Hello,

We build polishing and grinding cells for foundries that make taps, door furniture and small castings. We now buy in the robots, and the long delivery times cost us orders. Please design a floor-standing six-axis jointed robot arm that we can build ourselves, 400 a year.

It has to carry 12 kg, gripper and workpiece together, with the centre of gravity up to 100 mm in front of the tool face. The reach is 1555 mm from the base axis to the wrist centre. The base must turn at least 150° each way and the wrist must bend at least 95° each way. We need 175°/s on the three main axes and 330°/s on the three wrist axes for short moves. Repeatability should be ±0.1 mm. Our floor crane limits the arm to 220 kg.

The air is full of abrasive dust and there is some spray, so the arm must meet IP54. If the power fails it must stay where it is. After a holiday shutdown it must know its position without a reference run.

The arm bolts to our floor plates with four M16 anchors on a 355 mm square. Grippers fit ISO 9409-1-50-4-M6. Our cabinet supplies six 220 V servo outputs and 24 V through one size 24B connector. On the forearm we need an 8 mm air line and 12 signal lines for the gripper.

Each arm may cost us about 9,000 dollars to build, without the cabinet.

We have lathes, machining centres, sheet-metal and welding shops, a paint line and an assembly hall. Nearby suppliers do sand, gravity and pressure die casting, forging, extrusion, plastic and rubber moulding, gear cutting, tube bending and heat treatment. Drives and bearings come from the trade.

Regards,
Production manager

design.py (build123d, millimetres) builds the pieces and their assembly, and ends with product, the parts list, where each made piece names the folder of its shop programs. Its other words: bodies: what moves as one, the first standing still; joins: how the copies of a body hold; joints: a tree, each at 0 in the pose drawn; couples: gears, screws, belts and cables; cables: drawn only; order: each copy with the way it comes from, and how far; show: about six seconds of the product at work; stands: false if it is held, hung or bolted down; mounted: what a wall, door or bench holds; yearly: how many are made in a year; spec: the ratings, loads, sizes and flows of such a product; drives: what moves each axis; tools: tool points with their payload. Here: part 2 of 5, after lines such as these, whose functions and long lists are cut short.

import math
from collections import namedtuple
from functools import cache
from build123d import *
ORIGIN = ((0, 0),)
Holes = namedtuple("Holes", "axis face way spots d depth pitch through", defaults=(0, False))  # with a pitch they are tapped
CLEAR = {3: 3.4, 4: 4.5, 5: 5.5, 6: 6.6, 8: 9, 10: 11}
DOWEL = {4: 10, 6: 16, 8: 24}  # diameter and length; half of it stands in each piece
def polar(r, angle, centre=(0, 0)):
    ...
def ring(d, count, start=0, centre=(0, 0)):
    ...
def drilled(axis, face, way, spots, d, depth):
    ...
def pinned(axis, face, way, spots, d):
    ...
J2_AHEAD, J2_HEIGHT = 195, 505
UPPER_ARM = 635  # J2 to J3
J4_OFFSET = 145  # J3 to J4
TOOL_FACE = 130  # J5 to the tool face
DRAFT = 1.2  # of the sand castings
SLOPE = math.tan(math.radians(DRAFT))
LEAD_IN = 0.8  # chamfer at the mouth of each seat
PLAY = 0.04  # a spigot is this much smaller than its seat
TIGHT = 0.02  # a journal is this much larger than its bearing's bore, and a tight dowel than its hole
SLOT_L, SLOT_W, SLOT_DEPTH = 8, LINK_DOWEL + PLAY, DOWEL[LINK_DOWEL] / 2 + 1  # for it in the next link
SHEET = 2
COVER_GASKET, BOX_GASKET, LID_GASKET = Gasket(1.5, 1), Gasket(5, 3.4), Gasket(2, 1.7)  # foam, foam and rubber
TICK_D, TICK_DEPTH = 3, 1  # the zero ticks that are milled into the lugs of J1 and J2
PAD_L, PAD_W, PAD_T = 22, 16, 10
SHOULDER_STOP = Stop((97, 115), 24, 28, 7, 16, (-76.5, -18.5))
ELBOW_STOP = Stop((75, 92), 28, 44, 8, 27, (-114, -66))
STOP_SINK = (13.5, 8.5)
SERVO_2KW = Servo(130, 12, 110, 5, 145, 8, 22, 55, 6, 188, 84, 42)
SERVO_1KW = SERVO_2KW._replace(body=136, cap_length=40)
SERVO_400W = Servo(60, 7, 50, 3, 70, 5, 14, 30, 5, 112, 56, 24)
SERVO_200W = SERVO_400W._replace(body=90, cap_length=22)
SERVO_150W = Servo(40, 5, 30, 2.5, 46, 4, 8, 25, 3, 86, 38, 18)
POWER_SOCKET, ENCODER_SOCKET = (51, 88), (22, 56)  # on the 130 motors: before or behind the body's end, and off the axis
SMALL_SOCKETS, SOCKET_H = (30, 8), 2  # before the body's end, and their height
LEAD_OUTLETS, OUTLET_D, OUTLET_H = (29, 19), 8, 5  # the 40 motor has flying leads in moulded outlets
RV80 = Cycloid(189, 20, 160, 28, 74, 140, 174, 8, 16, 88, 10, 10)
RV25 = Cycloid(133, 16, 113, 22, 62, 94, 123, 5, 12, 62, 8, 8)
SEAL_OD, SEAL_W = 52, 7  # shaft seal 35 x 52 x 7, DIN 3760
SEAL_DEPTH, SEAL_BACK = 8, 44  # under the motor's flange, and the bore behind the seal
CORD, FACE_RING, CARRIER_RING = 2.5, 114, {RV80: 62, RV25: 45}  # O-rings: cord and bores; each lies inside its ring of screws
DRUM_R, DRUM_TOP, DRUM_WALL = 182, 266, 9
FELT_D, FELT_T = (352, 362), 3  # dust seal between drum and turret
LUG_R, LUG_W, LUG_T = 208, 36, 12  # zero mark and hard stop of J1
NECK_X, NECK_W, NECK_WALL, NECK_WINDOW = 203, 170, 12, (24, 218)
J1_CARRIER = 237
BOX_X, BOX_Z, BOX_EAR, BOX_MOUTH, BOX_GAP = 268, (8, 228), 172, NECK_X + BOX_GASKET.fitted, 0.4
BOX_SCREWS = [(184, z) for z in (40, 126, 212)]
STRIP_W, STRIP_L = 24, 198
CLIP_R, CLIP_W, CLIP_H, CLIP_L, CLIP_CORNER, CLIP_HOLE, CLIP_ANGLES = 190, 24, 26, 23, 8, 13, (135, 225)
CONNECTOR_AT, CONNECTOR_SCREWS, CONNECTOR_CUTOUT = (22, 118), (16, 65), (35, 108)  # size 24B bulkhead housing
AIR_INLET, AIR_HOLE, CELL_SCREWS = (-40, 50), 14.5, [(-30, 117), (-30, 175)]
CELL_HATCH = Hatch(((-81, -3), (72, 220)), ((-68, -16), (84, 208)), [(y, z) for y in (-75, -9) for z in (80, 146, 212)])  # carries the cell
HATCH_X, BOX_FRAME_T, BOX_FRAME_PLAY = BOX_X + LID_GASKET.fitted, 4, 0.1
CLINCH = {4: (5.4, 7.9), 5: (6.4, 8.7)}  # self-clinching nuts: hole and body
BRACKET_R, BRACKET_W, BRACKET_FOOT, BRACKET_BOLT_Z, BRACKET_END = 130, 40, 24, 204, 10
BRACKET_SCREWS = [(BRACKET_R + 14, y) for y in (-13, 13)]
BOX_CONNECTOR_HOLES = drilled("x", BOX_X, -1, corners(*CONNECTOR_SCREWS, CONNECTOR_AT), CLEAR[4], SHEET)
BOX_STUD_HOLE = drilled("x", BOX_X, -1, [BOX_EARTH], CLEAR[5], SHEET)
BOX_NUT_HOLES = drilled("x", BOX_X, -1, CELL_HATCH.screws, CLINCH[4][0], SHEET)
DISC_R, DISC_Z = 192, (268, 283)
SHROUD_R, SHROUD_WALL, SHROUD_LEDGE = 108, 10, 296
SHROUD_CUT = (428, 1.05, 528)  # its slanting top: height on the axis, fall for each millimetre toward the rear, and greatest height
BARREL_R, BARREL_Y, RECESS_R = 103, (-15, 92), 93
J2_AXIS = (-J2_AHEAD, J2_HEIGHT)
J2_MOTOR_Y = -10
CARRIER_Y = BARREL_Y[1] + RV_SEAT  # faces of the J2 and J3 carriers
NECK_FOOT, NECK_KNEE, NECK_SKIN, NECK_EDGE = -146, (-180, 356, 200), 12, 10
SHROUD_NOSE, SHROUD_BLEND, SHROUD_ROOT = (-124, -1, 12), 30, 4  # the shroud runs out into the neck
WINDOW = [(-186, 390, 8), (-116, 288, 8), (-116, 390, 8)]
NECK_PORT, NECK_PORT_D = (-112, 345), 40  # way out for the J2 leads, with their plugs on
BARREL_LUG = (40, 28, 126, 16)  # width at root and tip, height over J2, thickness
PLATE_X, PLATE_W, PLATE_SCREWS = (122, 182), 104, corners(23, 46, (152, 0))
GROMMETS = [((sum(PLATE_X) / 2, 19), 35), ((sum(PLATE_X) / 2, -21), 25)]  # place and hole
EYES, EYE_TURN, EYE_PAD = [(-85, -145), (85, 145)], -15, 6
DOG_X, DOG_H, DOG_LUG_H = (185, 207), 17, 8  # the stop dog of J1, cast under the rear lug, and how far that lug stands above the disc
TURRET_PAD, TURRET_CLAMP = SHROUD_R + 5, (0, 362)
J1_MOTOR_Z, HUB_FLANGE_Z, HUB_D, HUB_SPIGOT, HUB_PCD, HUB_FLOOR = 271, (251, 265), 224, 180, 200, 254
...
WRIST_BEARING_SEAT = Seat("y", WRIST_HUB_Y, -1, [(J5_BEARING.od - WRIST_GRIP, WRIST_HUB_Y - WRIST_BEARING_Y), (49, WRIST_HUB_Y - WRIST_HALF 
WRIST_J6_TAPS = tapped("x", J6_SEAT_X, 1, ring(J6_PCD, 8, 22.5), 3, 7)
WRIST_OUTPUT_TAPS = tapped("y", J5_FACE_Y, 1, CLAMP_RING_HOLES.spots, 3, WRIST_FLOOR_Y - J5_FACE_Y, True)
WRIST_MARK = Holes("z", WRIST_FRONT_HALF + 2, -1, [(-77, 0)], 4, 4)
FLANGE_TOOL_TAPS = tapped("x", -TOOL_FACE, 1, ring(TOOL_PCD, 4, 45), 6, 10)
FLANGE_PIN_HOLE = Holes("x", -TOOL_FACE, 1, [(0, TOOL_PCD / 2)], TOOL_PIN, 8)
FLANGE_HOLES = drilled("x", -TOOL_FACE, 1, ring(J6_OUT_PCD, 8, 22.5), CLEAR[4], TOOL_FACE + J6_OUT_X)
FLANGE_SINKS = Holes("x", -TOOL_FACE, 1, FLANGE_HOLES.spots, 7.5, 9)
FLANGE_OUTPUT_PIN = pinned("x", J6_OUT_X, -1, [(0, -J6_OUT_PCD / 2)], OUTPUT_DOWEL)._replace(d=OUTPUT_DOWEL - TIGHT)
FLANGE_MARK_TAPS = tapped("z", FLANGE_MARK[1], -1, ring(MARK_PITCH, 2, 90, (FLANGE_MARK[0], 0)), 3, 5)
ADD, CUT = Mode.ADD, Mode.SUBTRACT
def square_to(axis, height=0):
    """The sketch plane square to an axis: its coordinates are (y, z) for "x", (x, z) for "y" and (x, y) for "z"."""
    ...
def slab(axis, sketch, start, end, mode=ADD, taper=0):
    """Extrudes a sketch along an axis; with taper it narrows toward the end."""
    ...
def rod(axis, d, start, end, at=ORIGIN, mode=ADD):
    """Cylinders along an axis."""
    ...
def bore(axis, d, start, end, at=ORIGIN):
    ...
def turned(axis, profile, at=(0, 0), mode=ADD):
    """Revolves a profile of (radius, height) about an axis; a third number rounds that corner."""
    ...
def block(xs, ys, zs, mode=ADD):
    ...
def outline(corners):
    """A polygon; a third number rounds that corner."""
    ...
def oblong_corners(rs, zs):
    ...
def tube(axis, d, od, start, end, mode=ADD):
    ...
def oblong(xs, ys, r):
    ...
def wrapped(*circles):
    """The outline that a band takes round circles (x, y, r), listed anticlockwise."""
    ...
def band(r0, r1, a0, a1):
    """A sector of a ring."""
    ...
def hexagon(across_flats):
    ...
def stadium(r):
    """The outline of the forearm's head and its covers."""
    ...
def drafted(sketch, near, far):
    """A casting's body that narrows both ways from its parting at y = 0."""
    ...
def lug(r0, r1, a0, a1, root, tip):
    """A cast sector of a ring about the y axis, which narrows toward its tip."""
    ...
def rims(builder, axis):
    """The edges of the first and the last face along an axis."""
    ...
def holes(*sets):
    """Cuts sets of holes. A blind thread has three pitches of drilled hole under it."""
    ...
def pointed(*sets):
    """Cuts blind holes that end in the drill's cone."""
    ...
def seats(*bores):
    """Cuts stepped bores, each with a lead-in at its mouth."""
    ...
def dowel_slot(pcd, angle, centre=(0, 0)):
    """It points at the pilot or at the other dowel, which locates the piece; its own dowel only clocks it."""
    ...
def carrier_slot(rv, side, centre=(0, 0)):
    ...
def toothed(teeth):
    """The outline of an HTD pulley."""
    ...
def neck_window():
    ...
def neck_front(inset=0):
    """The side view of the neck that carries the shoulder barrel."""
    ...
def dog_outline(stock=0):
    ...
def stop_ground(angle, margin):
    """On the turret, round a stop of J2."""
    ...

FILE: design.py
@cache
def turret_outside(stock=0):
    low, high = DISC_Z
    height, fall, summit = SHROUD_CUT
    root, tip, reach, thick = BARREL_LUG
    with BuildPart() as turret:
        slab("y", neck_front(), *BARREL_Y)
        fillet([e for e in rims(turret, Axis.Y) if e.center().X < NECK_FOOT and e.center().Z < J2_HEIGHT - 60], NECK_EDGE)
        slab("z", wrapped((0, 0, SHROUD_R), SHROUD_NOSE), high - 1, J2_HEIGHT + 90, taper=DRAFT)  # shroud of the J1 motor
        fillet(turret.edges().sort_by_distance((SHROUD_NOSE[0], BARREL_Y[0], 410))[0], SHROUD_BLEND)
        turned("z", [(0, low), (DISC_R, low), (DISC_R - (high - low) * SLOPE, high, 2), (0, high)])
        fillet(turret.faces().filter_by(Plane.XY).sort_by(Axis.Z)[1].inner_wires()[0].edges(), SHROUD_ROOT)
        slab("y", outline([(-DISC_R, summit), ((height - summit) / fall, summit), (PLATE_X[0], height - PLATE_X[0] * fall), (PLATE_X[0], 700), (-DISC_R, 700)]), -DISC_R, DISC_R, CUT)
        turned("y", [(0, BARREL_Y[0]), (BARREL_R, BARREL_Y[0], 3), (BARREL_R, BARREL_Y[1] + stock), (0, BARREL_Y[1] + stock)], J2_AXIS)
        bore("y", 2 * RECESS_R, -DISC_R, BARREL_Y[0], [J2_AXIS])  # room for the J2 motor
        slab("y", Pos(*J2_AXIS) * outline([(-root / 2, BARREL_R - 4), (root / 2, BARREL_R - 4), (tip / 2, reach, 5), (-tip / 2, reach, 5)]), BARREL_Y[1] - thick, BARREL_Y[1] + stock)
        slab("z", oblong((-LUG_R, 12 - DISC_R), (-LUG_W / 2, LUG_W / 2), 3), low, high, taper=DRAFT)  # zero mark
        slab("z", oblong((PLATE_X[1] + 1, LUG_R + 1), (-LUG_W / 2, LUG_W / 2), 3), low, high + DOG_LUG_H, taper=DRAFT)
        slab("z", dog_outline(stock / 2), low, low - DOG_H, taper=DRAFT * bool(stock))
        turned("z", [(0, HUB_FLANGE_Z[1] - stock), (HUB_D / 2 + 4 - stock, HUB_FLANGE_Z[1] - stock), (HUB_D / 2 + 7, low), (0, low)])
        slab("y", outline([(-16, high - 1), (16, high - 1), (12, TURRET_CLAMP[1] + 14, 6), (-12, TURRET_CLAMP[1] + 14, 6)]), SHROUD_R - 6, TURRET_PAD)
        for at in EYES:
            turned("z", [(0, high - 1), (13, high - 1), (12.5, high + EYE_PAD), (0, high + EYE_PAD)], at)
        if stock:  # on the land that the felt seal runs on, and under the stops
            turned("z", [(FELT_D[0] / 2 - 3, low), (FELT_D[0] / 2 - 1, low - stock), (FELT_D[1] / 2 + 1, low - stock), (FELT_D[1] / 2 + 2, low)])
            for angle in SHOULDER_STOP.angles:
                slab("y", stop_ground(angle, 2), BARREL_Y[1] - 1, BARREL_Y[1] + stock)
    return turret.part


@cache
def shroud_room(start=HUB_FLANGE_Z[1] - 1, end=J2_HEIGHT + 130):
    inner = SHROUD_R - SHROUD_WALL
    with BuildPart() as room:
        turned("z", [(0, start), (HUB_SPIGOT / 2 - 3, start), (HUB_SPIGOT / 2 - 3, HUB_FLANGE_Z[1] + 10), (HUB_SPIGOT / 2 + 1, HUB_FLANGE_Z[1] + 10), (HUB_SPIGOT / 2 + 1, SHROUD_LEDGE),
                     (inner, SHROUD_LEDGE + 8), (inner - (end - SHROUD_LEDGE) * SLOPE, end), (0, end)])
    return room.part


@cache
def neck_room():
    """The hollow of the neck with its window and port, and the grease room in the barrel."""
    with BuildPart() as room:
        slab("y", neck_front(NECK_SKIN + 1), BARREL_Y[0] + NECK_SKIN, BARREL_Y[1] - NECK_SKIN)
        block((-300, 0), (-50, 150), (J2_HEIGHT - 60, 700), CUT)
        bore("y", 2 * BARREL_R, -50, 150, [J2_AXIS])
        bore("z", 2 * SHROUD_R - 2, 0, 700)
        slab("y", stop_ground(SHOULDER_STOP.angles[0], 4), BARREL_Y[1] - 28, BARREL_Y[1], CUT)  # solid behind the lower stop
        slab("y", outline(WINDOW), -80, BARREL_Y[0] + NECK_SKIN + 1)
        rod("y", NECK_PORT_D, BARREL_Y[1] - NECK_SKIN - 10, BARREL_Y[1] + 1, [NECK_PORT])
        turned("y", [(0, 20), (RV80.body / 2 - 6, 20, 10), (RV80.body / 2 - 6, BARREL_Y[1] + 5), (0, BARREL_Y[1] + 5)], J2_AXIS)
        rod("y", 22, 18, 44, [(TURRET_GREASE_TAP.spots[0][0] - 5, J2_HEIGHT)])  # meets the grease duct
    return room.part


def plate_window():
    return oblong((PLATE_X[0] + 5, PLATE_X[1] - 9), (11 - PLATE_W / 2, PLATE_W / 2 - 11), 14)


def make_turret():
    with BuildPart() as turret:
        add(turret_outside())
        add([shroud_room(), neck_room()], mode=CUT)
        slab("z", plate_window(), DISC_Z[0] - 1, DISC_Z[1] + 1, CUT)
        block((DOG_X[1], LUG_R + 2), (-LUG_W, LUG_W), (DISC_Z[0] - 1, DISC_Z[1] + DOG_LUG_H + 1), CUT)
        bore("y", 2 * RECESS_R, BARREL_Y[0] - 1, J2_MOTOR_Y, [J2_AXIS])
        seats(TURRET_HUB_SEAT, TURRET_MOTOR_SEAT, TURRET_CASE_SEAT)
        holes(TURRET_HUB_TAPS, TURRET_MOTOR_TAPS, TURRET_CASE_TAPS, TURRET_EYE_TAPS, TURRET_PLATE_TAPS, TURRET_CLAMP_TAP, TURRET_GREASE_TAP)
        holes(TURRET_HUB_PIN, TURRET_STOP_TAPS, TURRET_STOP_PINS, TURRET_BRACKET_TAPS, TURRET_LOOP_TAP, TURRET_DRAIN)
        pointed(TURRET_DISC_HOLES, TURRET_GREASE_DUCT)
        bore("z", TICK_D, *DISC_Z, [J1_TICK])
        bore("y", TICK_D, BARREL_Y[1] - BARREL_LUG[3], BARREL_Y[1], [BARREL_TICK])
    return turret.part


def arm_outline(inset=0):
    return wrapped((0, 0, ARM_R[0] - inset), (0, UPPER_ARM, ARM_R[1] - inset))


@cache
def arm_outside(stock=0):
    with BuildPart() as arm:
        slab("y", arm_outline(-stock * SLOPE), ARM_Y[1] + stock, ARM_Y[0], taper=DRAFT)
        fillet(arm.faces().sort_by(Axis.Y)[0].edges(), ARM_EDGE)
        for (at, rv, _), r in zip(ARM_HUBS, ARM_RECESS_R):  # sunk round each joint, with a hub that takes the carrier
            hub, face = rv.carrier / 2 + 7, CARRIER_Y - PILOT - stock
            turned("y", [(0, ARM_Y[0] - 1), (r + 1, ARM_Y[0] - 1), (r, ARM_RECESS_Y, 2), (hub + 0.5, ARM_RECESS_Y, 2), (hub + 0.5 - (ARM_RECESS_Y - face) / 6, face), (0, face)], at, CUT)
            turned("y", [(0, ARM_Y[0]), (22, ARM_Y[0]), (20, ARM_POCKET_Y - ARM_GREASE_TAPS.depth), (0, ARM_POCKET_Y - ARM_GREASE_TAPS.depth)], at, CUT)
        r0, r1, span, face = ARM_LUG
        add(lug(r0, r1, 90 - span / 2, 90 + span / 2, ARM_RECESS_Y + 1, face))
        slab("y", oblong((-ARM_EYE_PAD / 2, ARM_EYE_PAD / 2), (UPPER_ARM + ARM_R[1] - 6, ARM_EYE_TAP.face + 1 + stock / 2), 2), ARM_Y[1] + stock, ARM_RECESS_Y, taper=DRAFT)
    return arm.part


@cache
def arm_room():
    """The bays between the cross ribs, the long ones braced crosswise, and the pockets for the carrier screws."""
    def half(z):
        return ARM_R[0] + (ARM_R[1] - ARM_R[0]) * z / UPPER_ARM - ARM_RIM

    with BuildPart() as room:
        bays = [(z0 + ARM_RIB / 2 * (z0 != ARM_BAYS[0]), z1 - ARM_RIB / 2 * (z1 != ARM_BAYS[-1])) for z0, z1 in zip(ARM_BAYS, ARM_BAYS[1:])]
        for z0, z1 in bays:  # the root, where the moment is greatest, stays solid
            bay = [(-half(z0), z0), (half(z0), z0), (half(z1), z1), (-half(z1), z1)]
            pockets = outline(bay)
            for a, b in zip(bay, bay[2:] if z1 - z0 > 100 else ()):
                pockets -= wrapped((*a, ARM_BRACE / 2), (*b, ARM_BRACE / 2))
            for pocket in pockets.faces():
                slab("y", pocket.fillet_2d(10, pocket.vertices()), ARM_Y[1] + 5, ARM_WEB_Y, taper=2)
        fillet([e for floor in room.faces().filter_by(Plane.XZ) if floor.center().Y < ARM_Y[1] for e in floor.edges()], 4)
        for at, _, r in ARM_HUBS:
            turned("y", [(0, ARM_POCKET_Y), (r, ARM_POCKET_Y, 3), (r + 1, ARM_Y[1] + 5), (0, ARM_Y[1] + 5)], at)
    return room.part


def make_upper_arm():
    with BuildPart() as arm:
        add(arm_outside())
        add(arm_room(), mode=CUT)
        seats(*ARM_SEATS)
        holes(*ARM_SPOTS, *ARM_CARRIER_HOLES, ARM_GREASE_TAPS, ARM_COVER_TAPS, ARM_STOP_TAPS, ARM_MARK_TAPS, ARM_STOP_PINS, ARM_EYE_TAP)
        for at, rv, _ in ARM_HUBS:
            slab("y", carrier_slot(rv, -1, at), CARRIER_Y, CARRIER_Y + SLOT_DEPTH, CUT)
        block((-ARM_EYE_PAD, ARM_EYE_PAD), ARM_Y, (ARM_EYE_TAP.face, ARM_EYE_TAP.face + 5), CUT)
        bore("y", TICK_D, ARM_LUG[3], ARM_Y[0] - 1, [ARM_TICK])
    return arm.part


def keyhole(inset=0):
    """The section of the elbow's barrel with the box on top."""
    y, z = HOOD_HALF - HOOD_CORNER, J4_OFFSET + HOOD_TOP - HOOD_CORNER
    return wrapped((*J4_AXIS, ELBOW_R - inset), (y, z, HOOD_CORNER - inset), (-y, z, HOOD_CORNER - inset))

@cache
def elbow_outside(stock=0):
    front, rear, top, end = ELBOW_X[0] - stock, ELBOW_X[1] + stock, J4_OFFSET + HOOD_TOP, BARREL_Y[1] + stock
    with BuildPart() as hood:
        slab("x", keyhole(), HOOD_X, rear)
        fillet(hood.faces().sort_by(Axis.X)[0].edges(), ELBOW_WALL)
    with BuildPart() as elbow:
        drafted(outline(CHEEK), *CHEEK_Y)
        fillet([e for e in rims(elbow, Axis.Y) if e.center().Z < CHEEK[0][1] - 1], CHEEK_BLEND)
        rod("x", 2 * ELBOW_R, front, rear, [J4_AXIS])
        fillet(elbow.faces().sort_by(SortBy.AREA)[-1].inner_wires()[0].edges(), CHEEK_BLEND)
        add(hood.part)
        half = SERVO_1KW.side / 2 + 2
        drafted(oblong((-half, half), (-half, half), 12), J3_MOTOR_Y - stock, 6)  # pad of the J3 motor
        turned("y", [(0, 0), (BOSS_R, 0), (BOSS_R - end * SLOPE, end), (0, end)])  # takes the J3 reducer
        (a0, a1, tip), (r0, r1) = ELBOW_LUG, ELBOW_STOP.r
        add([lug(BOSS_R - 8, r1 + 1, a0 - 1, a1 + 1, CHEEK_Y[1] - 10, BARREL_Y[1] - 6), lug(r0, r1 - 0.5, a0, a1, BARREL_Y[1] - 7, tip)])
        slab("y", oblong((J3_MARK[1][0] - 14, J3_MARK[1][0] + 14), (J3_MARK[0], -60), 2), 0, J3_MARK[1][1] + 6)
        for x in HOOD_PADS:
            slab("z", oblong((x - 12, x + 12), (HOOD_CORNER - HOOD_HALF, HOOD_HALF - HOOD_CORNER), 3), top - 1, top + 4)
        slab("y", offset(oblong(*GLAND_HATCH.outside, 6), 1, mode=Mode.PRIVATE), 50, GLAND_Y + stock, taper=DRAFT)
        turned("y", [(0, -50), (12, -50), (11, SIGHT_Y), (0, SIGHT_Y)], SIGHT_PLUG)
    return elbow.part


def lid_opening(inset):
    with BuildSketch() as sketch:
        add(keyhole(inset))
        with Locations(*LID_SCREWS):
            Circle(7, mode=CUT)
    return sketch.sketch


@cache
def elbow_room():
    """The rooms before and behind the bulkhead, and the ways through it."""
    with BuildPart() as room:
        for hollow in CHEEK_HOLLOWS:
            slab("y", outline(hollow), CHEEK_WEB, CHEEK_Y[1] - 10)
        bore("y", 18, CHEEK_WEB, 2, ELBOW_MOTOR_TAPS.spots)  # bosses for the motor's screws
        slab("x", keyhole(ELBOW_WALL), HOOD_X + ELBOW_WALL + 1, BULKHEAD_X[0])
        rod("x", 2 * (ELBOW_R - ELBOW_WALL), ELBOW_X[0] + ELBOW_FRONT_WALL, HOOD_X + 20, [J4_AXIS])
        slab("x", lid_opening(ELBOW_WALL), BULKHEAD_X[1] + BULKHEAD_SKIN, ELBOW_X[1] + 5)
        half = SERVO_400W.side / 2 + 1.5
        slab("x", oblong((-half, half), (J4_MOTOR[1] - half - 10, J4_MOTOR[1] + half + 2), 6), BULKHEAD_X[0] - 1, BULKHEAD_X[1] + 3)
        rod("x", BULKHEAD_PORT_D, BULKHEAD_X[0] - 1, BULKHEAD_X[1] + 3, [BULKHEAD_PORT])
        rod("x", J4_BEARING.od - 6, BULKHEAD_X[0] - 1, BULKHEAD_X[1] + 3, [J4_AXIS])
        slab("y", oblong(*GLAND_HATCH.window, 6), 40, GLAND_Y + 20)
    return room.part


def j4_plate_seat():
    """Milled on the bulkhead for the motor plate."""
    z = J4_MOTOR[1]
    return outline([(-52, z - 37, 7), (52, z - 37, 7), (45, z + 16, 7), (31, z + 34, 7), (-31, z + 34, 7), (-45, z + 16, 7)])


@cache
def cheek_room():
    """The hollow side of the side plate, and the grease room of J3."""
    with BuildPart() as room:
        slab("y", outline(CHEEK_POCKET), CHEEK_WEB, CHEEK_Y[1] + 1)
        turned("y", [(0, -8), (RV25.body / 2 - 5, -8, 5), (RV25.body / 2 - 5, BARREL_Y[1] + 5), (0, BARREL_Y[1] + 5)])
    return room.part


def make_elbow_housing():
    with BuildPart() as elbow:
        add(elbow_outside())
        add([elbow_room(), cheek_room()], mode=CUT)
        slab("x", j4_plate_seat(), BULKHEAD_X[1], BULKHEAD_X[1] + 3, CUT)
        block((ELBOW_X[0] - 1, J4_MARK_X[1] + MARK_W / 2 + 1), (-ELBOW_R - 1, MARK_Y), (J4_OFFSET - 20, J4_OFFSET + 20), CUT)
        seats(ELBOW_J4_SEAT, ELBOW_BEARING_SEAT, ELBOW_MOTOR_SEAT, ELBOW_CASE_SEAT)
        holes(ELBOW_VENTS, ELBOW_J4_TAPS, ELBOW_PLATE_TAPS, ELBOW_LID_TAPS, ELBOW_MOTOR_TAPS, ELBOW_CASE_TAPS, ELBOW_HATCH_TAPS, ELBOW_GUARD_TAPS, ELBOW_GREASE_TAP, ELBOW_SIGHT_TAP, *ELBOW_MARK_TAPS)
    return elbow.part


@cache
def lid_room(start=LID_X[0] - 1):
    with BuildPart() as room:
        with BuildSketch(square_to("x", start)) as section:
            with Locations(J4_AXIS):
                Circle(LID_ROOM_R)
            with Locations(*LID_SCREWS[:4]):
                Circle(LID_NOTCH / 2 + 4.5, mode=CUT)
            fillet(section.vertices(), 5)
        extrude(amount=LID_DOME - 6 - start)
        fillet(room.faces().sort_by(Axis.X)[-1].edges(), 3)
    return room.part


@cache
def lid_outside(stock=0):
    with BuildPart() as lid:
        slab("x", keyhole(-stock * SLOPE), LID_X[0] - stock, LID_X[1], taper=DRAFT)
        turned("x", [(0, LID_X[1] - 1), (ELBOW_R - 0.5, LID_X[1] - 1), (ELBOW_R - 1.5, LID_DOME, 8), (0, LID_DOME)], J4_AXIS)
    return lid.part


def lid_notches():
    with BuildSketch() as sketch:
        for y, z in LID_SCREWS[:4]:
            with Locations(Location((y, z), math.degrees(math.atan2(z - J4_OFFSET, y))) * Pos(LID_NOTCH / 2, 0)):
                SlotCenterToCenter(LID_NOTCH, LID_NOTCH)
    return sketch.sketch


def make_elbow_lid():
    with BuildPart() as lid:
        add(lid_outside())
        add(lid_room(), mode=CUT)
        slab("x", lid_notches(), LID_X[1], LID_DOME + 1, CUT)
        holes(LID_HOLES)
    return lid.part


def j5_mark_pad():
    """Cast on the fork and on the wrist, and milled flat for the zero marks of J5."""
    return oblong((-J5_MARK_PAD / 2, J5_MARK_PAD / 2), (J5_MARK_Z - 1.5, J5_MARK_Z + 10), 1)


@cache
def forearm_outside(stock=0):
    start = HEAD_LENGTH + 10
    with BuildPart() as rib:  # one of the four that stiffen the tube
        for x, r in zip((start, ROOT_X + 1), RIB_R):
            with BuildSketch(square_to("x", x)):
                add(outline([(-RIB_T / 2 - 1, TUBE_R - 5), (RIB_T / 2 + 1, TUBE_R - 5), (RIB_T / 2, r, 5), (-RIB_T / 2, r, 5)]))
        loft(ruled=True)
    with BuildPart() as forearm:
        drafted(stadium(HEAD_R), -HEAD_HALF - stock, HEAD_HALF + stock)
        turned("x", [(0, start), (TUBE_R, start), (TUBE_R, ROOT_X, 2.5), (ROOT_D / 2, ROOT_X), (ROOT_D / 2, ROOT_X + ROOT_T + stock), (0, ROOT_X + ROOT_T + stock)])
        fillet([e for e in forearm.edges(Select.NEW) if e.geom_type != GeomType.LINE and math.isclose(math.hypot((e @ 0.4).Y, (e @ 0.4).Z), TUBE_R, abs_tol=0.01)], TUBE_BLEND)
        add([rib.part.rotate(Axis.X, 90 * k) for k in range(4)])
        for at in (USER_SOCKET, AIR_OUTLET):
            rod("z", 22, HEAD_R - 4, HEAD_PAD, [at])
        slab("y", j5_mark_pad(), FORK_HALF, HEAD_HALF + stock, taper=DRAFT)
    return forearm.part


def head_pocket(corner=7):
    x, z = FORK_X + FORK_WALL + corner, HEAD_ROOM_R - corner
    return wrapped((HEAD_LENGTH, 0, HEAD_ROOM_R), (x, z, corner), (x, -z, corner))


@cache
def forearm_room(stock=0):
    """The fork's gap, the room for the J5 motor, and the bore of the tube."""
    half, out = SERVO_200W.side / 2 + 1.5, HEAD_HALF + stock + 1
    depth, height = FORK_RELIEF
    with BuildPart() as room:
        slab("z", outline([(-HEAD_R - 1, -FORK_HALF), (FORK_X, -FORK_HALF, FORK_CORNER), (FORK_X, FORK_HALF, FORK_CORNER), (-HEAD_R - 1, FORK_HALF)]), -HEAD_R - 1, HEAD_R + 1)
        for side in (-1, 1):
            bevel = [(FORK_X, HEAD_R - height), (FORK_X + depth, HEAD_R), (FORK_X + depth, HEAD_R + 1), (FORK_X, HEAD_R + 1)]
            slab("y", outline([(x, side * z) for x, z in bevel]), FORK_CORNER - FORK_HALF, FORK_HALF - FORK_CORNER)
        slab("y", head_pocket(FEED_CORNER), DECK_Y + DECK_T, out)
        slab("y", head_pocket(), DECK_Y - stock, -out)
        slab("y", oblong((J5_BELT_CENTRES - half - 3, J5_BELT_CENTRES + half + 9), (-half, half), 6), DECK_Y - 4, DECK_Y + DECK_T + 1)
        rod("x", 2 * TUBE_BORE_R, HEAD_LENGTH, ROOT_X + ROOT_T + 5)
    return room.part


def make_forearm():
    with BuildPart() as forearm:
        add(forearm_outside())
        add(forearm_room(), mode=CUT)
        slab("y", wrapped(*[(x, J5_MARK_Z - 10, 10) for x in (-J5_MARK_PAD, J5_MARK_PAD / 2)]), FORK_HALF, HEAD_HALF, CUT)
        seats(FOREARM_SLEEVE_SEAT, FOREARM_TRUNNION_SEAT)
        holes(FOREARM_SLEEVE_TAPS, FOREARM_TRUNNION_TAPS, FOREARM_PLATE_TAPS, *FOREARM_COVER_TAPS, FOREARM_ROOT_HOLES, FOREARM_PIN_HOLE, *FOREARM_TOP_TAPS)
        slab("x", dowel_slot(ROOT_PCD, ROOT_SLOT_ANGLE), FOREARM_PIN_HOLE.face, FOREARM_PIN_HOLE.face - SLOT_DEPTH, CUT)
        holes(FOREARM_STANDOFF_TAP, FOREARM_CLIP_TAPS, FOREARM_MARK_TAPS)
    return forearm.part


def wrist_profile(inset, front):
    return wrapped((0, 0, WRIST_R - inset), (front + 2, WRIST_FRONT_HALF - inset - 2, 2), (front + 2, inset + 2 - WRIST_FRONT_HALF, 2))


@cache
def wrist_outside(stock=0):
    front, hub = WRIST_FRONT - stock, WRIST_HUB_Y + stock
    with BuildPart() as wrist:
        drafted(wrist_profile(0, WRIST_FRONT - 10), -WRIST_HALF, WRIST_HALF)
        fillet(rims(wrist, Axis.Y), 1.2)
        for side in (-1, 1):
            turned("y", [(0, side * (WRIST_HALF - 2)), (WRIST_R - 3, side * (WRIST_HALF - 2)), (WRIST_HUB_R, side * WRIST_HUB_Y), *([(WRIST_HUB_R - stock, side * hub)] if stock else []), (0, side * hub)])
        turned("x", [(0, front - 1), (WRIST_BOSS_R, front - 1), (WRIST_BOSS_R, WRIST_BOSS_X[0], 2), (WRIST_HALF - 1, WRIST_BOSS_X[1]), (0, WRIST_BOSS_X[1])])
        slab("y", j5_mark_pad(), WRIST_HALF, hub, taper=DRAFT)
        block((front - 20, front), (-60, 60), (-60, 60), CUT)
    return wrist.part


@cache
def wrist_room():
    with BuildPart() as room:
        slab("y", wrapped((0, 0, WRIST_R - WRIST_WALL - 1), (-52, 26, 8), (-52, -26, 8)), WRIST_FLOOR_Y, WRIST_HALF - WRIST_WALL)
        fillet(rims(room, Axis.Y), 4)
    return room.part


def make_wrist_body():
    with BuildPart() as wrist:
        add(wrist_outside())
        add(wrist_room(), mode=CUT)
        seats(WRIST_J6_SEAT, WRIST_OUTPUT_SEAT, WRIST_BEARING_SEAT)
        tube("y", CUP.boss, WRIST_RELIEF[0], J5_FACE_Y, J5_FACE_Y + WRIST_RELIEF[1], CUT)
        block((-WRIST_R, WRIST_R), (WRIST_HALF + 0.3, WRIST_HUB_Y), (-WRIST_R, J5_MARK_Z), CUT)
        holes(WRIST_J6_TAPS, WRIST_OUTPUT_TAPS, WRIST_MARK_TAPS)
        pointed(WRIST_MARK)  # a drilled dimple marks the zero of J6
    return wrist.part


# ================================================================ turned and milled pieces
def hub_profile():
    low, high = HUB_FLANGE_Z
    skirt, pilot, c = HUB_SKIRT_R, SERVO_2KW.pilot / 2, LEAD_IN
    outside = [(skirt, J1_CARRIER - PILOT), (skirt, low), (HUB_D / 2, low), (HUB_D / 2, high), ((HUB_SPIGOT - HUB_PLAY) / 2, high), ((HUB_SPIGOT - HUB_PLAY) / 2, J1_MOTOR_Z - c), (HUB_SPIGOT / 2 - c, J1_MOTOR_Z)]
    motor_side = [(pilot + c, J1_MOTOR_Z), (pilot, J1_MOTOR_Z - c), (pilot, HUB_FLOOR), (SEAL_OD / 2 + c, HUB_FLOOR), (SEAL_OD / 2, HUB_FLOOR - c), (SEAL_OD / 2, HUB_FLOOR - SEAL_W), (SEAL_BACK / 2, HUB_FLOOR - SEAL_W)]
    carrier_side = [(SEAL_BACK / 2, J1_CARRIER), (RV80.carrier / 2, J1_CARRIER), (RV80.carrier / 2, J1_CARRIER - PILOT + c), (RV80.carrier / 2 + c, J1_CARRIER - PILOT)]
    return outside, motor_side, carrier_side


def make_turret_hub():
    """Joins the turret to the J1 carrier and seats the J1 motor."""
    with BuildPart() as hub:
        turned("z", [p for part in hub_profile() for p in part])
        holes(HUB_FLANGE_HOLES, HUB_CARRIER_HOLES, HUB_PIN_HOLE, HUB_MOTOR_TAPS, *HUB_DUCTS, HUB_GREASE_TAP, HUB_DUCT_TAP)
        slab("z", carrier_slot(RV80, 1), J1_CARRIER, J1_CARRIER + SLOT_DEPTH, CUT)
    return hub.part


def ring_profile():
    (front, rear), (nose, shoulder), seal, c = RING_X, RING_NOSE, J4_SEAL.d / 2, LEAD_IN
    pilot, mouth = (SW25.out_d + RING_PILOT_ROOM) / 2, J4_OUT_X + RING_PILOT
    outside = [(nose, front), (ELBOW_R, shoulder), (ELBOW_R, rear - c), (ELBOW_R - c, rear), (seal, rear), (seal, rear + 9), (seal - 0.5, rear + 10)]
    reducer_side = [(SW25.od / 2 + 1, rear + 10), (SW25.od / 2 + 1, rear - 1), (SW25.pcd / 2 + 1, rear - 1), (SW25.pcd / 2 + 1, mouth), (pilot + c, mouth), (pilot, mouth - c), (pilot, J4_OUT_X)]
    sleeve_seat = [(SLEEVE_SEAT / 2 + 0.5, J4_OUT_X), (SLEEVE_SEAT / 2, J4_OUT_X - 0.5), (SLEEVE_SEAT / 2, SLEEVE_X[0]), (SLEEVE_BORE / 2, SLEEVE_X[0])]
    forearm_side = [(SLEEVE_BORE / 2, RING_FLOOR + 1), (SLEEVE_BORE / 2 + 1, RING_FLOOR), (ROOT_D / 2 + 1, RING_FLOOR), (ROOT_D / 2 + 1, front + c), (ROOT_D / 2 + 1 + c, front)]
    return outside, reducer_side + sleeve_seat, forearm_side


def make_j4_ring():
    """Joins the forearm to the output of the J4 reducer; hard anodised, for the seal runs on it."""
    with BuildPart() as part:
        turned("x", [p for side in ring_profile() for p in side])
        block((RING_X[0], RING_X[1] + 1), (-ELBOW_R - 1, MARK_Y), (-20, 20), CUT)
        holes(RING_OUTPUT_HOLES, RING_SINKS, RING_ROOT_TAPS, RING_PIN_HOLES, RING_OUTPUT_PIN, RING_MARK_TAPS)
    return part.part


def drive_profile():
    (front, rear), seat, c = DRIVE_X, J4_BEARING.d / 2, 0.5
    outside = [(seat - 1, front), (seat - 0.5, front + c), (seat - 0.5, SNAP_X - 8), (seat + TIGHT / 2, SNAP_X - 6), (seat + TIGHT / 2, BULKHEAD_X[1]), (seat + 1.5, BULKHEAD_X[1]),
               (seat + 0.5, DRIVE_TEETH_X - 4), (seat + 0.5, DRIVE_TEETH_X), (seat + 0.5, rear)]
    inside = [(DRIVE_BORE / 2, rear), (DRIVE_BORE / 2, J4_IN_X + DRIVE_WEB), (SW25.bore / 2, J4_IN_X + DRIVE_WEB), (SW25.bore / 2, J4_IN_X), (SW25.in_d / 2, J4_IN_X), (SW25.in_d / 2, front + c), (SW25.in_d / 2 + c, front)]
    return outside, inside


def make_j4_drive_pulley():
    """A hollow shaft from the belt at the rear of the elbow to the input of the J4 reducer."""
    with BuildPart() as pulley:
        turned("x", [p for side in drive_profile() for p in side])
        tube("x", SNAP_D[0], SNAP_D[1], SNAP_X - SNAP_GROOVE, SNAP_X, CUT)
        slab("x", pierced(toothed(J4_TEETH), (DRIVE_BORE, ORIGIN)), DRIVE_TEETH_X, DRIVE_X[1])
        holes(DRIVE_HOLES)
    return pulley.part


def sleeve_profile():
    (front, rear), r, spigot, inner, c = SLEEVE_X, SLEEVE_D / 2, (SLEEVE_SEAT - PLAY) / 2, SLEEVE_BORE / 2, SLEEVE_EDGE
    outside = [(spigot - c, front), (spigot, front + c), (spigot, J4_IN_X + DRIVE_WEB + 10), (r, J4_IN_X + DRIVE_WEB + 12), (r, rear - c), (r - c, rear)]
    return outside, [(inner + c, rear), (inner, rear - c), (inner, front + c), (inner + c, front)]


def make_cable_sleeve():
    """Lines the spinning bore of J4; its slim end is bonded into the J4 ring with retaining compound, and a bush in the belt guard steadies the other."""
    with BuildPart() as sleeve:
        turned("x", [p for side in sleeve_profile() for p in side])
    return sleeve.part


def j5_sleeve_profile():
    journal, land, pilot, rim, seat, c = (J5_MAIN_BEARING.d - SLIP) / 2, J5_MAIN_SEAL.d / 2, (J5_SLEEVE_PILOT - SLIP) / 2, J5_SLEEVE_FLANGE / 2, CUP.od / 2, LEAD_IN
    shoulder, cheek = J5_FACE_Y - J5_MAIN_BEARING.w, -FORK_HALF - 0.5
    outside = [(journal - c, J5_FACE_Y), (journal, J5_FACE_Y - c), (journal, shoulder), (journal + 2.5, shoulder), (land, shoulder - 1.2), (land, cheek),
               (pilot - c, cheek), (pilot, cheek - c), (pilot, -HEAD_HALF), (rim, -HEAD_HALF), (rim, J5_SLEEVE_Y)]
    return outside, [(seat + c, J5_SLEEVE_Y), (seat, J5_SLEEVE_Y + c), (seat, J5_SEAT_Y), (J5_SLEEVE_BORE / 2, J5_SEAT_Y), (J5_SLEEVE_BORE / 2, J5_FACE_Y)]


def make_j5_sleeve():
    """Seats the circular spline, and carries the wrist's main bearing and its seal; the flat clears a screw boss of the cover."""
    with BuildPart() as sleeve:
        turned("y", [p for side in j5_sleeve_profile() for p in side])
        block((-J5_SLEEVE_FLANGE, J5_SLEEVE_FLAT), (J5_SLEEVE_Y, J5_FLAT_END), (-J5_SLEEVE_FLANGE, J5_SLEEVE_FLANGE), CUT)
        holes(J5_SLEEVE_HOLES, J5_SLEEVE_JACKS, J5_SLEEVE_TAPS)
    return sleeve.part


def clamp_ring_profile():
    (tip, under, top, end), spigot, rim, boss, seat, c = CLAMP_RING_Y, (CUP.bore - SLIP) / 2, CUP.boss / 2, CLAMP_RING_BOSS / 2, J5_TIP_BEARING.od / 2, 0.4
    wrist_side = [(0, tip), (spigot - c, tip), (spigot, tip - c), (spigot, under), (rim - c, under), (rim, under - c)]
    return wrist_side, [(rim, top), (boss, top), (boss, end)], [(seat + c, end), (seat, end + c), (seat, top), (seat - 1, top), (seat - 1, top + 1), (0, top + 1)]


def make_j5_clamp_ring():
    """Centres the flexspline on the wrist and clamps it there; the tip of the input shaft runs in it."""
    with BuildPart() as part:
        turned("y", [p for side in clamp_ring_profile() for p in side])
        holes(CLAMP_RING_HOLES)
    return part.part


def cap_profile():
    (under, top), rim, boss, seat, room, c = CAP_Y, (CUP.od - PLAY) / 2, CAP_BOSS / 2, J5_INPUT_BEARING.od / 2, J5_SLEEVE_BORE / 2, 0.5
    lip = J5_INPUT_Y - J5_INPUT_BEARING.w
    outside = [(rim - c, under), (rim, under - c), (rim, top), (boss, top), (boss, CAP_END)]
    return outside, [(seat - 1, CAP_END), (seat - 1, lip), (seat, lip), (seat, J5_INPUT_Y), (seat + c, J5_INPUT_Y + c), (seat + c, under - 1), (room, under - 1), (room, under)]


def make_j5_input_cap():
    """Closes the grease room of J5, and holds the bearing that takes the belt's pull."""
    with BuildPart() as cap:
        turned("y", [p for side in cap_profile() for p in side])
        holes(CAP_HOLES)
    return cap.part

def j5_shaft_profile():
    tip, journal, seat, c = (J5_TIP_BEARING.d + TIGHT / 2) / 2, (J5_INPUT_BEARING.d + TIGHT / 2) / 2, (CUP.shaft - SLIP) / 2, 0.3
    shoulder = J5_TIP_Y - J5_TIP_BEARING.w
    inner = [(tip - c, J5_TIP_Y), (tip, J5_TIP_Y - c), (tip, shoulder), (tip + 1, shoulder), (seat, shoulder - 1), (seat, J5_HUB_Y), (journal + 1, J5_HUB_Y)]
    return inner, [(journal + 1, J5_INPUT_Y), (journal, J5_INPUT_Y), (journal, J5_WEB_Y + c), (journal - c, J5_WEB_Y), (seat, J5_WEB_Y), (seat, J5_SHAFT_END + c), (seat - c, J5_SHAFT_END)]


def make_j5_input_shaft():
    """The wave generator and the pulley are each keyed to it, between a shoulder and a circlip."""
    with BuildPart() as shaft:
        turned("y", [(0, J5_TIP_Y), *[p for side in j5_shaft_profile() for p in side], (0, J5_SHAFT_END)])
        for face, side in CIRCLIPS_Y:
            tube("y", *CIRCLIP_D, face, face + side * CIRCLIP_GROOVE, CUT)
        with BuildSketch(Plane.XY.offset(CUP.shaft / 2 - KEY_SUNK)):
            with Locations(*[(0, y) for y in KEYS_Y]):
                SlotOverall(KEY_L, KEY_W, rotation=90)
        extrude(amount=KEY_W, mode=CUT)
    return shaft.part


def make_j5_pulley():
    """Its flange keeps the belt off the screws of the reducer."""
    (outer, inner), (flange, thick) = J5_PULLEY_Y, J5_PULLEY_FLANGE
    with BuildPart() as pulley:
        slab("y", toothed(J5_TEETH), outer, inner - thick)
        rod("y", flange, inner - thick, inner)
        bore("y", CAP_BOSS + 1, J5_WEB_Y, inner)
        bore("y", CUP.shaft, outer, inner)
        block((-KEY_W / 2, KEY_W / 2), J5_PULLEY_Y, (0, CUP.shaft / 2 + KEYWAY_DEPTH), CUT)
    return pulley.part


def trunnion_profile():
    (under, top), journal, land, c = TRUNNION_Y, (J5_BEARING.d - SLIP) / 2, J5_SEAL.d / 2, 0.5
    shoulder, end, pilot, inner = WRIST_BEARING_Y + J5_BEARING.w, WRIST_BEARING_Y - 1, (FORK_BORE - SLIP) / 2, TRUNNION_BORE / 2
    outside = [(journal - c, end), (journal, end + c), (journal, shoulder), (land - 0.3, shoulder), (land, shoulder + 1), (land, FORK_HALF + c),
               (pilot - c, FORK_HALF + c), (pilot, FORK_HALF + 2 * c), (pilot, under), (TRUNNION_D / 2, under), (TRUNNION_D / 2, top)]
    return outside, [(inner + 3, top), (inner, top - 3), (inner, end + 1), (inner + 1, end)]


def make_j5_trunnion():
    """Carries the far side of the wrist; the J6 leads pass through it."""
    with BuildPart() as trunnion:
        turned("y", [p for side in trunnion_profile() for p in side])
        holes(TRUNNION_HOLES, TRUNNION_JACKS)
    return trunnion.part


def flange_profile():
    (shoulder, back), face, rim, boss, c = FLANGE_X, -TOOL_FACE, FLANGE_D / 2, FLANGE_BOSS / 2, LEAD_IN
    recess, depth = TOOL_RECESS[0] / 2, TOOL_RECESS[1]
    outside = [(boss - c, face), (boss, face + c), (boss, shoulder), (rim - 1.5, shoulder), (rim, shoulder + 1.5), (rim, back - c), (rim - c, back)]
    return outside, [(J6_OUT_D / 2 + 0.5, back), (J6_OUT_D / 2, back - 0.5), (J6_OUT_D / 2, J6_OUT_X), (7, J6_OUT_X)], [(7, face + depth), (recess, face + depth), (recess, face + c), (recess + c, face)]


def make_tool_flange():
    """The tool face has the holes, the recess and the spigot of ISO 9409-1-50-4-M6."""
    with BuildPart() as flange:
        turned("x", [p for side in flange_profile() for p in side])
        block(FLANGE_X, (-MARK_L, MARK_L), (FLANGE_MARK[1], FLANGE_D), CUT)  # flat for the zero mark
        holes(FLANGE_TOOL_TAPS, FLANGE_PIN_HOLE, FLANGE_HOLES, FLANGE_SINKS, FLANGE_OUTPUT_PIN, FLANGE_MARK_TAPS)
    return flange.part


def stop_outline(stop):
    return band(*stop.r, -stop.span / 2, stop.span / 2)


def stop_holes(stop):
    """The screw holes, their counterbores, and the dowel hole."""
    screws = [polar(sum(stop.r) / 2, k * stop.screw_angle) for k in (-1, 1)]
    return drilled("z", stop.height, -1, screws, CLEAR[8], stop.height), Holes("z", stop.height, -1, screws, *STOP_SINK), pinned("z", 0, 1, [(sum(stop.r) / 2, 0)], 8)


def make_stop(stop):
    with BuildPart() as part:
        slab("z", stop_outline(stop), 0, stop.height)
        holes(*stop_holes(stop))
    return part.part


def make_elbow_stop():
    return make_stop(ELBOW_STOP)


def make_shoulder_stop():
    return make_stop(SHOULDER_STOP)


def make_stop_pad():
    """Cut from polyurethane strip, 90 Shore A."""
    with BuildPart() as pad:
        Box(PAD_L, PAD_W, PAD_T)
    return pad.part


# ================================================================ the moulded wrist cover
def cover_form(inset):
    r, top = COVER_R - inset, COVER_H - inset
    profile = [(0, 0), (r, 0), (r - 0.3, COVER_SKIRT - 0.3 * inset, 8 - inset), (COVER_TOP_R - 0.5 * inset, top, 8 - inset), (0, top)]
    with BuildPart() as form:
        for x in (0, HEAD_LENGTH):
            turned("z", profile, (x, 0))
        slab("x", outline([(-y, *rest) for y, *rest in profile[3:0:-1]] + profile[1:4]), 0, HEAD_LENGTH)
    return form.part


def cover_notches(d):
    with BuildSketch() as sketch:
        for x, y in COVER_SCREWS:
            outward = math.degrees(math.atan2(y, x - min(max(x, 0), HEAD_LENGTH)))
            with Locations(Location((x, y), outward) * Pos(5, 0)):
                SlotCenterToCenter(10, d)
    return sketch.sketch


def cover_feet(play=0):
    with BuildSketch() as sketch:
        for x, y in COVER_SCREWS:
            with Locations((x, y)):
                SlotOverall(*(size + play for size in COVER_FOOT), rotation=0 if y else 90)
    return sketch.sketch


@cache
def cover_room():
    with BuildPart() as room:
        add(cover_form(COVER_WALL))
        slab("z", cover_notches(12), 0, COVER_H, CUT, taper=-1)
        fillet([e for e in room.edges(Select.NEW) if e.center().Z > 0.1], COVER_WALL / 2)
    return room.part


def make_wrist_cover():
    with BuildPart() as cover:
        add(cover_form(0))
        add(cover_room(), mode=CUT)
        slab("z", cover_notches(6.6), COVER_SEAT, COVER_H, CUT, taper=-1)
        slab("z", cover_feet(), 0, -COVER_GASKET.fitted, taper=2)
        bore("z", COVER_HOLE, -COVER_GASKET.fitted, COVER_SEAT, COVER_SCREWS)
    return cover.part


# ================================================================ pieces cut from sheet
def pierced(shape, *sets):
    """A flat outline with round holes: (diameter, places)."""
    with BuildSketch() as sketch:
        add(shape)
        for d, spots in sets:
            with Locations(*spots):
                Circle(d / 2, mode=CUT)
    return sketch.sketch


def plate(sketch, thickness, *taps):
    with BuildPart() as part:
        slab("z", sketch, 0, thickness)
        holes(*taps)
    return part.part


def make_cable_plate():
    """One half: two of them close round the grommets, so that the harness goes in with its plugs on."""
    (start, _), end, half = PLATE_X, sum(PLATE_X) / 2 - 0.1, PLATE_W / 2
    return plate(pierced(outline([(start, -half, 3), (end, -half), (end, half), (start, half, 3)]), (CLEAR[4], PLATE_SCREWS[1:3]), *[(hole, [at]) for at, hole in GROMMETS]), SHEET)


def hatch_blank(hatch, *more):
    return pierced(oblong(*hatch.outside, 6), (CLEAR[4], hatch.screws), *more)


def hatch_gasket(hatch):
    return plate(hatch_blank(hatch) - oblong(*hatch.window, 6), LID_GASKET.free)


def make_cell_hatch():
    return plate(hatch_blank(CELL_HATCH, (CLEAR[5], CELL_SCREWS)), SHEET)


def make_hatch_gasket():
    return hatch_gasket(CELL_HATCH)


def make_gland_plate():
    return plate(hatch_blank(GLAND_HATCH, (GLAND_THREAD + 0.4, [GLAND_AT])), SHEET)


def make_gland_gasket():
    return hatch_gasket(GLAND_HATCH)


def make_box_frame():
    """Welded into the mouth of the box; it presses the gasket all round."""
    half, inset = NECK_W / 2 - BOX_FRAME_PLAY, SHEET + BOX_FRAME_PLAY
    return plate(oblong((-half, half), (BOX_Z[0] + inset, BOX_Z[1] - inset), 1) - neck_window(), BOX_FRAME_T)


def make_trunnion_shim():
    """Picked from 0.3 to 0.8 thick at assembly, 0.02 to 0.05 thinner than the gap, so that the wrist's two bearings are preloaded."""
    with BuildSketch() as disc:
        Circle(TRUNNION_D / 2)
    return plate(pierced(disc.sketch, (FORK_BORE + 0.4, ORIGIN), (CLEAR[4], TRUNNION_HOLES.spots)), TRUNNION_SHIM)


def make_arm_cover():
    return plate(pierced(arm_outline(2), (CLEAR[5], ARM_COVER_TAPS.spots)), SHEET)


def make_box_strip():
    return plate(pierced(oblong((-STRIP_W / 2, STRIP_W / 2), (-STRIP_L / 2, STRIP_L / 2), 2), (CLEAR[5], [(0, z - BOX_SCREWS[1][1]) for _, z in BOX_SCREWS])), SHEET)


def make_zero_mark():
    """Two of these, with their engraved ticks in line, set J3 to 180 degrees, or J4 or J5 to 0; the one on the tool flange meets the wrist's dimple."""
    with BuildPart() as mark:
        slab("z", pierced(oblong((-MARK_L / 2, MARK_L / 2), (-MARK_W / 2, MARK_W / 2), 1.5), (CLEAR[3], ring(MARK_PITCH, 2))), 0, SHEET)
        block((-0.1, 0.1), (-MARK_W / 2, MARK_W / 2), (SHEET - 0.3, SHEET), CUT)
    return mark.part


def make_cover_gasket():
    with BuildSketch() as room:  # for the flange of the J5 sleeve
        Circle(J5_SLEEVE_FLANGE / 2 + 0.5)
        split(bisect_by=Plane.YZ.offset(J5_SLEEVE_FLAT - 0.5))
    return plate(stadium(COVER_R + 1.5) - stadium(HEAD_ROOM_R - 2) - room.sketch - cover_feet(0.2), COVER_GASKET.free)


def make_lid_gasket():
    return plate(pierced(keyhole() - lid_opening(ELBOW_WALL), (CLEAR[5], LID_SCREWS)), LID_GASKET.free)


def make_box_gasket():
    return plate(oblong((-NECK_W / 2, NECK_W / 2), BOX_Z, 1) - neck_window(), BOX_GASKET.free)


def slotted(shape, screws, size):
    """The blank of a motor plate: its slots let the motor slide to tension the belt."""
    with BuildSketch() as sketch:
        add(pierced(shape, (SERVO_400W.pilot + 0.3, ORIGIN)))
        with Locations(*screws):
            SlotCenterToCenter(BELT_TAKE_UP, CLEAR[size], rotation=90, mode=CUT)
    return sketch.sketch


def j4_plate_blank():
    return slotted(outline([(-50, -34, 7), (50, -34, 7), (43.5, 14, 7), (30, 31, 7), (-30, 31, 7), (-43.5, 14, 7)]), [(y, z - J4_MOTOR[1]) for y, z in J4_PLATE_SCREWS], 5)


def j5_plate_blank():
    return slotted(pierced(oblong((-36, 36), (-58, 58), 6), (5, [HOOK_HOLE])), [(z, x - J5_BELT_CENTRES) for x, z in J5_PLATE_SCREWS], 4)


def make_j4_motor_plate():
    return plate(j4_plate_blank(), MOTOR_PLATE_T, MOTOR_PLATE_TAPS)


def make_j5_motor_plate():
    return plate(j5_plate_blank(), MOTOR_PLATE_T, MOTOR_PLATE_TAPS)


def make_foot_clip():
    """A small angle that stands on the foot, against the drum."""
    with BuildPart() as clip:
        slab("y", outline([(0, 0, 2 * SHEET), (CLIP_L, 0), (CLIP_L, SHEET), (SHEET, SHEET, SHEET), (SHEET, CLIP_H), (0, CLIP_H)]), -CLIP_W / 2, CLIP_W / 2)
        fillet(clip.edges().filter_by(Axis.Z).group_by(Axis.X)[-1], CLIP_CORNER)
        bore("z", CLEAR[6], 0, SHEET, [(CLIP_HOLE, 0)])
    return clip.part


def make_loop_bracket():
    """Hangs under the turret, and drives the inner conduit round the pedestal."""
    r, top, end = BRACKET_R, DISC_Z[0], BRACKET_BOLT_Z - BRACKET_END
    with BuildPart() as bracket:
        slab("y", outline([(r, top, 2 * SHEET), (r + BRACKET_FOOT, top), (r + BRACKET_FOOT, top - SHEET), (r + SHEET, top - SHEET, SHEET), (r + SHEET, end), (r, end)]), -BRACKET_W / 2, BRACKET_W / 2)
        bore("z", CLEAR[5], top - SHEET, top, BRACKET_SCREWS)
        bore("x", CLEAR[5], r, r + SHEET, [(0, BRACKET_BOLT_Z)])
    return bracket.part


def make_belt_guard():
    (foot, top), half, t, bend = GUARD_X, GUARD_HALF, SHEET, 2 * SHEET
    side = [(top, half, bend), (foot + t, half, t), (foot + t, GUARD_FOOT), (foot, GUARD_FOOT), (foot, half - t, bend), (top - t, half - t, t)]
    with BuildPart() as guard:
        slab("z", outline(side + [(x, -y, *r) for x, y, *r in side[::-1]]), *GUARD_Z)
        for zs in zip(GUARD_Z, GUARD_FOOT_Z):  # the feet are narrower than the legs
            block((foot, foot + bend + 1), (-GUARD_FOOT, GUARD_FOOT), zs, CUT)
        bore("x", GUARD_HOLE, top - t, top)
        bore("x", CLEAR[5], foot, foot + t, GUARD_SCREWS)
        bore("y", CLINCH[5][0], half - t, half, [GUARD_CLIP])
    return guard.part


def make_connector_box():
    """One blank: the rear wall with four flanges. The side flanges lap over the neck of the base, and a frame in its mouth presses on the gasket."""
    # The slits at its corners are filled with seam sealer
    half, (low, high), inner, t = NECK_W / 2 + SHEET, BOX_Z, BOX_X - SHEET, SHEET
    bend, mouth, gap = 2 * SHEET, BOX_MOUTH, BOX_GAP
    with BuildPart() as box:
        slab("z", outline([(mouth, -half), (BOX_X, -half, bend), (BOX_X, half, bend), (mouth, half), (mouth, half - t), (inner, half - t, t), (inner, t - half, t), (mouth, t - half)]), low + bend + t, high - bend - t)
        slab("y", outline([(mouth, low), (BOX_X, low, bend), (BOX_X, high, bend), (mouth, high), (mouth, high - t), (inner, high - t, t), (inner, low + t, t), (mouth, low + t)]), bend + t - half, half - bend - t)
        for side in (-1, 1):
            ys = (side * (half - t), side * half)
            block((mouth, BOX_X - bend - t), ys, (low, high))
            block((BOX_EAR, mouth), ys, (BOX_SCREWS[1][1] - STRIP_L / 2, BOX_SCREWS[1][1] + STRIP_L / 2))
        for zs in ((low, low + t), (high - t, high)):
            block((mouth, BOX_X - bend - t), (t + gap - half, half - t - gap), zs)
        bore("y", CLEAR[5], -half, half, BOX_SCREWS)
        (y, z), (w, h) = CONNECTOR_AT, CONNECTOR_CUTOUT
        slab("x", oblong((y - w / 2, y + w / 2), (z - h / 2, z + h / 2), 2), inner, BOX_X, CUT)
        bore("x", AIR_HOLE, inner, BOX_X, [AIR_INLET])
        slab("x", oblong(*CELL_HATCH.window, 6), inner, BOX_X, CUT)
        holes(BOX_CONNECTOR_HOLES, BOX_STUD_HOLE, BOX_NUT_HOLES)
    return box.part


# ================================================================ bought units and standard parts
CAP_HEAD = {3: (5.5, 2.5), 4: (7, 3), 5: (8.5, 4), 6: (10, 5), 8: (13, 6), 10: (16, 8)}  # ISO 4762: head, key
BUTTON_HEAD = {3: (5.7, 1.65, 2), 4: (7.6, 2.2, 2.5), 5: (9.5, 2.75, 3), 6: (10.5, 3.3, 4)}  # ISO 7380: head, height, key


def make_cap_screw(d, length):
    (head, key), tip = CAP_HEAD[d], 0.1 * d
    with BuildPart() as screw:
        turned("z", [(0, -length), (d / 2 - tip, -length), (d / 2, tip - length), (d / 2, 0), (head / 2, 0), (head / 2, d - tip), (head / 2 - tip, d), (0, d)])
        slab("z", hexagon(key), 0.45 * d, d, CUT)
    return screw.part


def make_button_screw(d, length):
    (head, height, key), tip = BUTTON_HEAD[d], 0.1 * d
    with BuildPart() as screw:
        turned("z", [(0, -length), (d / 2 - tip, -length), (d / 2, tip - length), (d / 2, 0), (head / 2, 0), (head / 2, 0.15 * height), (0.4 * head, 0.65 * height), (0.22 * head, height), (0, height)])
        slab("z", hexagon(key), 0.35 * height, height, CUT)
    return screw.part


def make_grub(d, length, key):
    """A set screw or a taper plug."""
    with BuildPart() as grub:
        rod("z", d, -length, 0)
        slab("z", hexagon(key), -length / 2, 0, CUT)
    return grub.part


def make_washer(d, od, t):
    with BuildPart() as washer:
        tube("z", d, od, 0, t)
    return washer.part


def make_lock_nut(d, across_flats, body, height):
    """ISO 10511, with a nylon insert."""
    with BuildPart() as nut:
        slab("z", hexagon(across_flats), 0, body)
        turned("z", [(0, body), (0.47 * across_flats, body), (0.47 * across_flats, height, 0.5), (0, height)])
        bore("z", d, 0, height)
    return nut.part


def make_clinch_nut(d):
    with BuildPart() as nut:
        tube("z", d, CLINCH[d][1], 0, 2)
        tube("z", d, CLINCH[d][0], -0.9, 0)
    return nut.part


def make_standoff():
    with BuildPart() as standoff:
        slab("z", hexagon(8), 0, STANDOFF_L)
        rod("z", 5, -STANDOFF_STUD, 0)
        holes(STANDOFF_TAP)
    return standoff.part


def make_dowel(d):
    with BuildPart() as dowel:
        rod("z", d, 0, DOWEL[d])
        chamfer(dowel.edges().filter_by(GeomType.CIRCLE), 0.1 * d)
    return dowel.part


def make_key():
    with BuildPart() as key:
        with BuildSketch():
            SlotOverall(KEY_L, KEY_W, rotation=90)
        extrude(amount=KEY_W)
    return key.part


def make_circlip():
    with BuildPart() as clip:
        slab("z", band(CIRCLIP_D[0] / 2, CIRCLIP_D[1] / 2, 15, 345), 0, CIRCLIP_T)
    return clip.part


def make_guard_bush():
    """Snaps into the belt guard."""
    r, inner = GUARD_HOLE / 2 - 0.05, SLEEVE_D / 2 + 0.15
    with BuildPart() as bush:
        turned("z", [(inner, 1), (r + 2, 1), (r + 2, 0), (r, 0), (r, -SHEET - 0.1), (r + 0.45, -SHEET - 0.1), (r - 0.4, -SHEET - 2), (inner + 0.5, -SHEET - 2), (inner, -SHEET - 1)])
    return bush.part


def make_snap_ring():
    with BuildPart() as snap:
        slab("x", band(SNAP_D[0] / 2, SNAP_D[1] / 2, 5, 355), SNAP_X - SNAP_T, SNAP_X)
    return snap.part


def make_felt_seal():
    """Stuck on the rim of the base; a machined land under the turret presses it down by a third."""
    with BuildPart() as felt:
        tube("z", *FELT_D, DRUM_TOP, DRUM_TOP + FELT_T)
    return felt.part


def make_o_ring(d):
    with BuildPart() as o_ring:
        Torus((d + CORD) / 2, CORD / 2)
    return o_ring.part


def make_shaft_seal(d, od, w):
    """Its open side, with the garter spring, faces +z."""
    r, h = d / 2, (od - d) / 2
    case = [(0.93, 0), (1, 0.1), (1, 0.9), (0.93, 1), (0.76, 1), (0.72, 0.95), (0.72, 0.28)]
    lip = [(0.3, 0.28), (0.25, 0.42), (0.4, 0.62), (0.36, 0.88), (0.23, 0.95), (0, 0.72), (0.2, 0.28), (0.22, 0)]
    with BuildPart() as seal:
        turned("z", [(r + a * h, b * w) for a, b in case] + [(r + a * w, b * w) for a, b in lip])
    return seal.part


def make_bearing_ring(size, outer):
    pitch, ball = (size.d + size.od) / 2, (size.od - size.d) / 4
    d, od = (pitch + 0.6 * ball, size.od) if outer else (size.d, pitch - 0.6 * ball)
    with BuildPart() as race:
        with BuildSketch(Plane.XZ) as section:
            with Locations(((d + od) / 4, size.w / 2)):
                Rectangle((od - d) / 2, size.w)
            chamfer(section.vertices(), 0.28)
            with Locations((pitch / 2, size.w / 2)):
                Circle(0.52 * ball, mode=CUT)
        revolve(axis=Axis.Z)
    return race.part


def make_bearing_balls(size):
    pitch, ball = (size.d + size.od) / 2, (size.od - size.d) / 4
    with BuildPart() as balls:
        turned("z", oblong_corners((pitch / 2 - 0.17 * ball, pitch / 2 + 0.17 * ball), (size.w / 2 - 0.2 * ball, size.w / 2 + 0.6 * ball)))  # cage
        with Locations([(*spot, size.w / 2) for spot in ring(pitch, 16 if size.d > 10 else 8, 5)]):
            Sphere(ball / 2)
    return balls.part


def o_ring_groove(d):
    """In a face at z = 0; it squeezes the cord by 24%."""
    tube("z", d - 0.6, d + 2 * CORD + 1, -0.76 * CORD, 0, CUT)


# ---- servo motors: the mounting face lies on z = 0, the shaft points to +z, the sockets to -y
def servo_inside(m):
    """Bore of the frame, journal, outside and width of the bearings, and where the stator and the brake end."""
    journal, width = m.shaft + 3, round(m.side / 9)
    return 0.8 * m.side, journal, 2 * journal + 2, width, round(-0.66 * m.body), width + 5 - m.body


def servo_sockets(m):
    """Where the power lead and the encoder lead arrive."""
    if m.side == SERVO_2KW.side:
        return (0, -POWER_SOCKET[1], POWER_SOCKET[0] - m.body), (0, -ENCODER_SOCKET[1], -m.body - ENCODER_SOCKET[0])
    places, height = (LEAD_OUTLETS, OUTLET_H) if m == SERVO_150W else (SMALL_SOCKETS, SOCKET_H)
    return [(0, -m.side / 2 - height, z - m.body) for z in places]
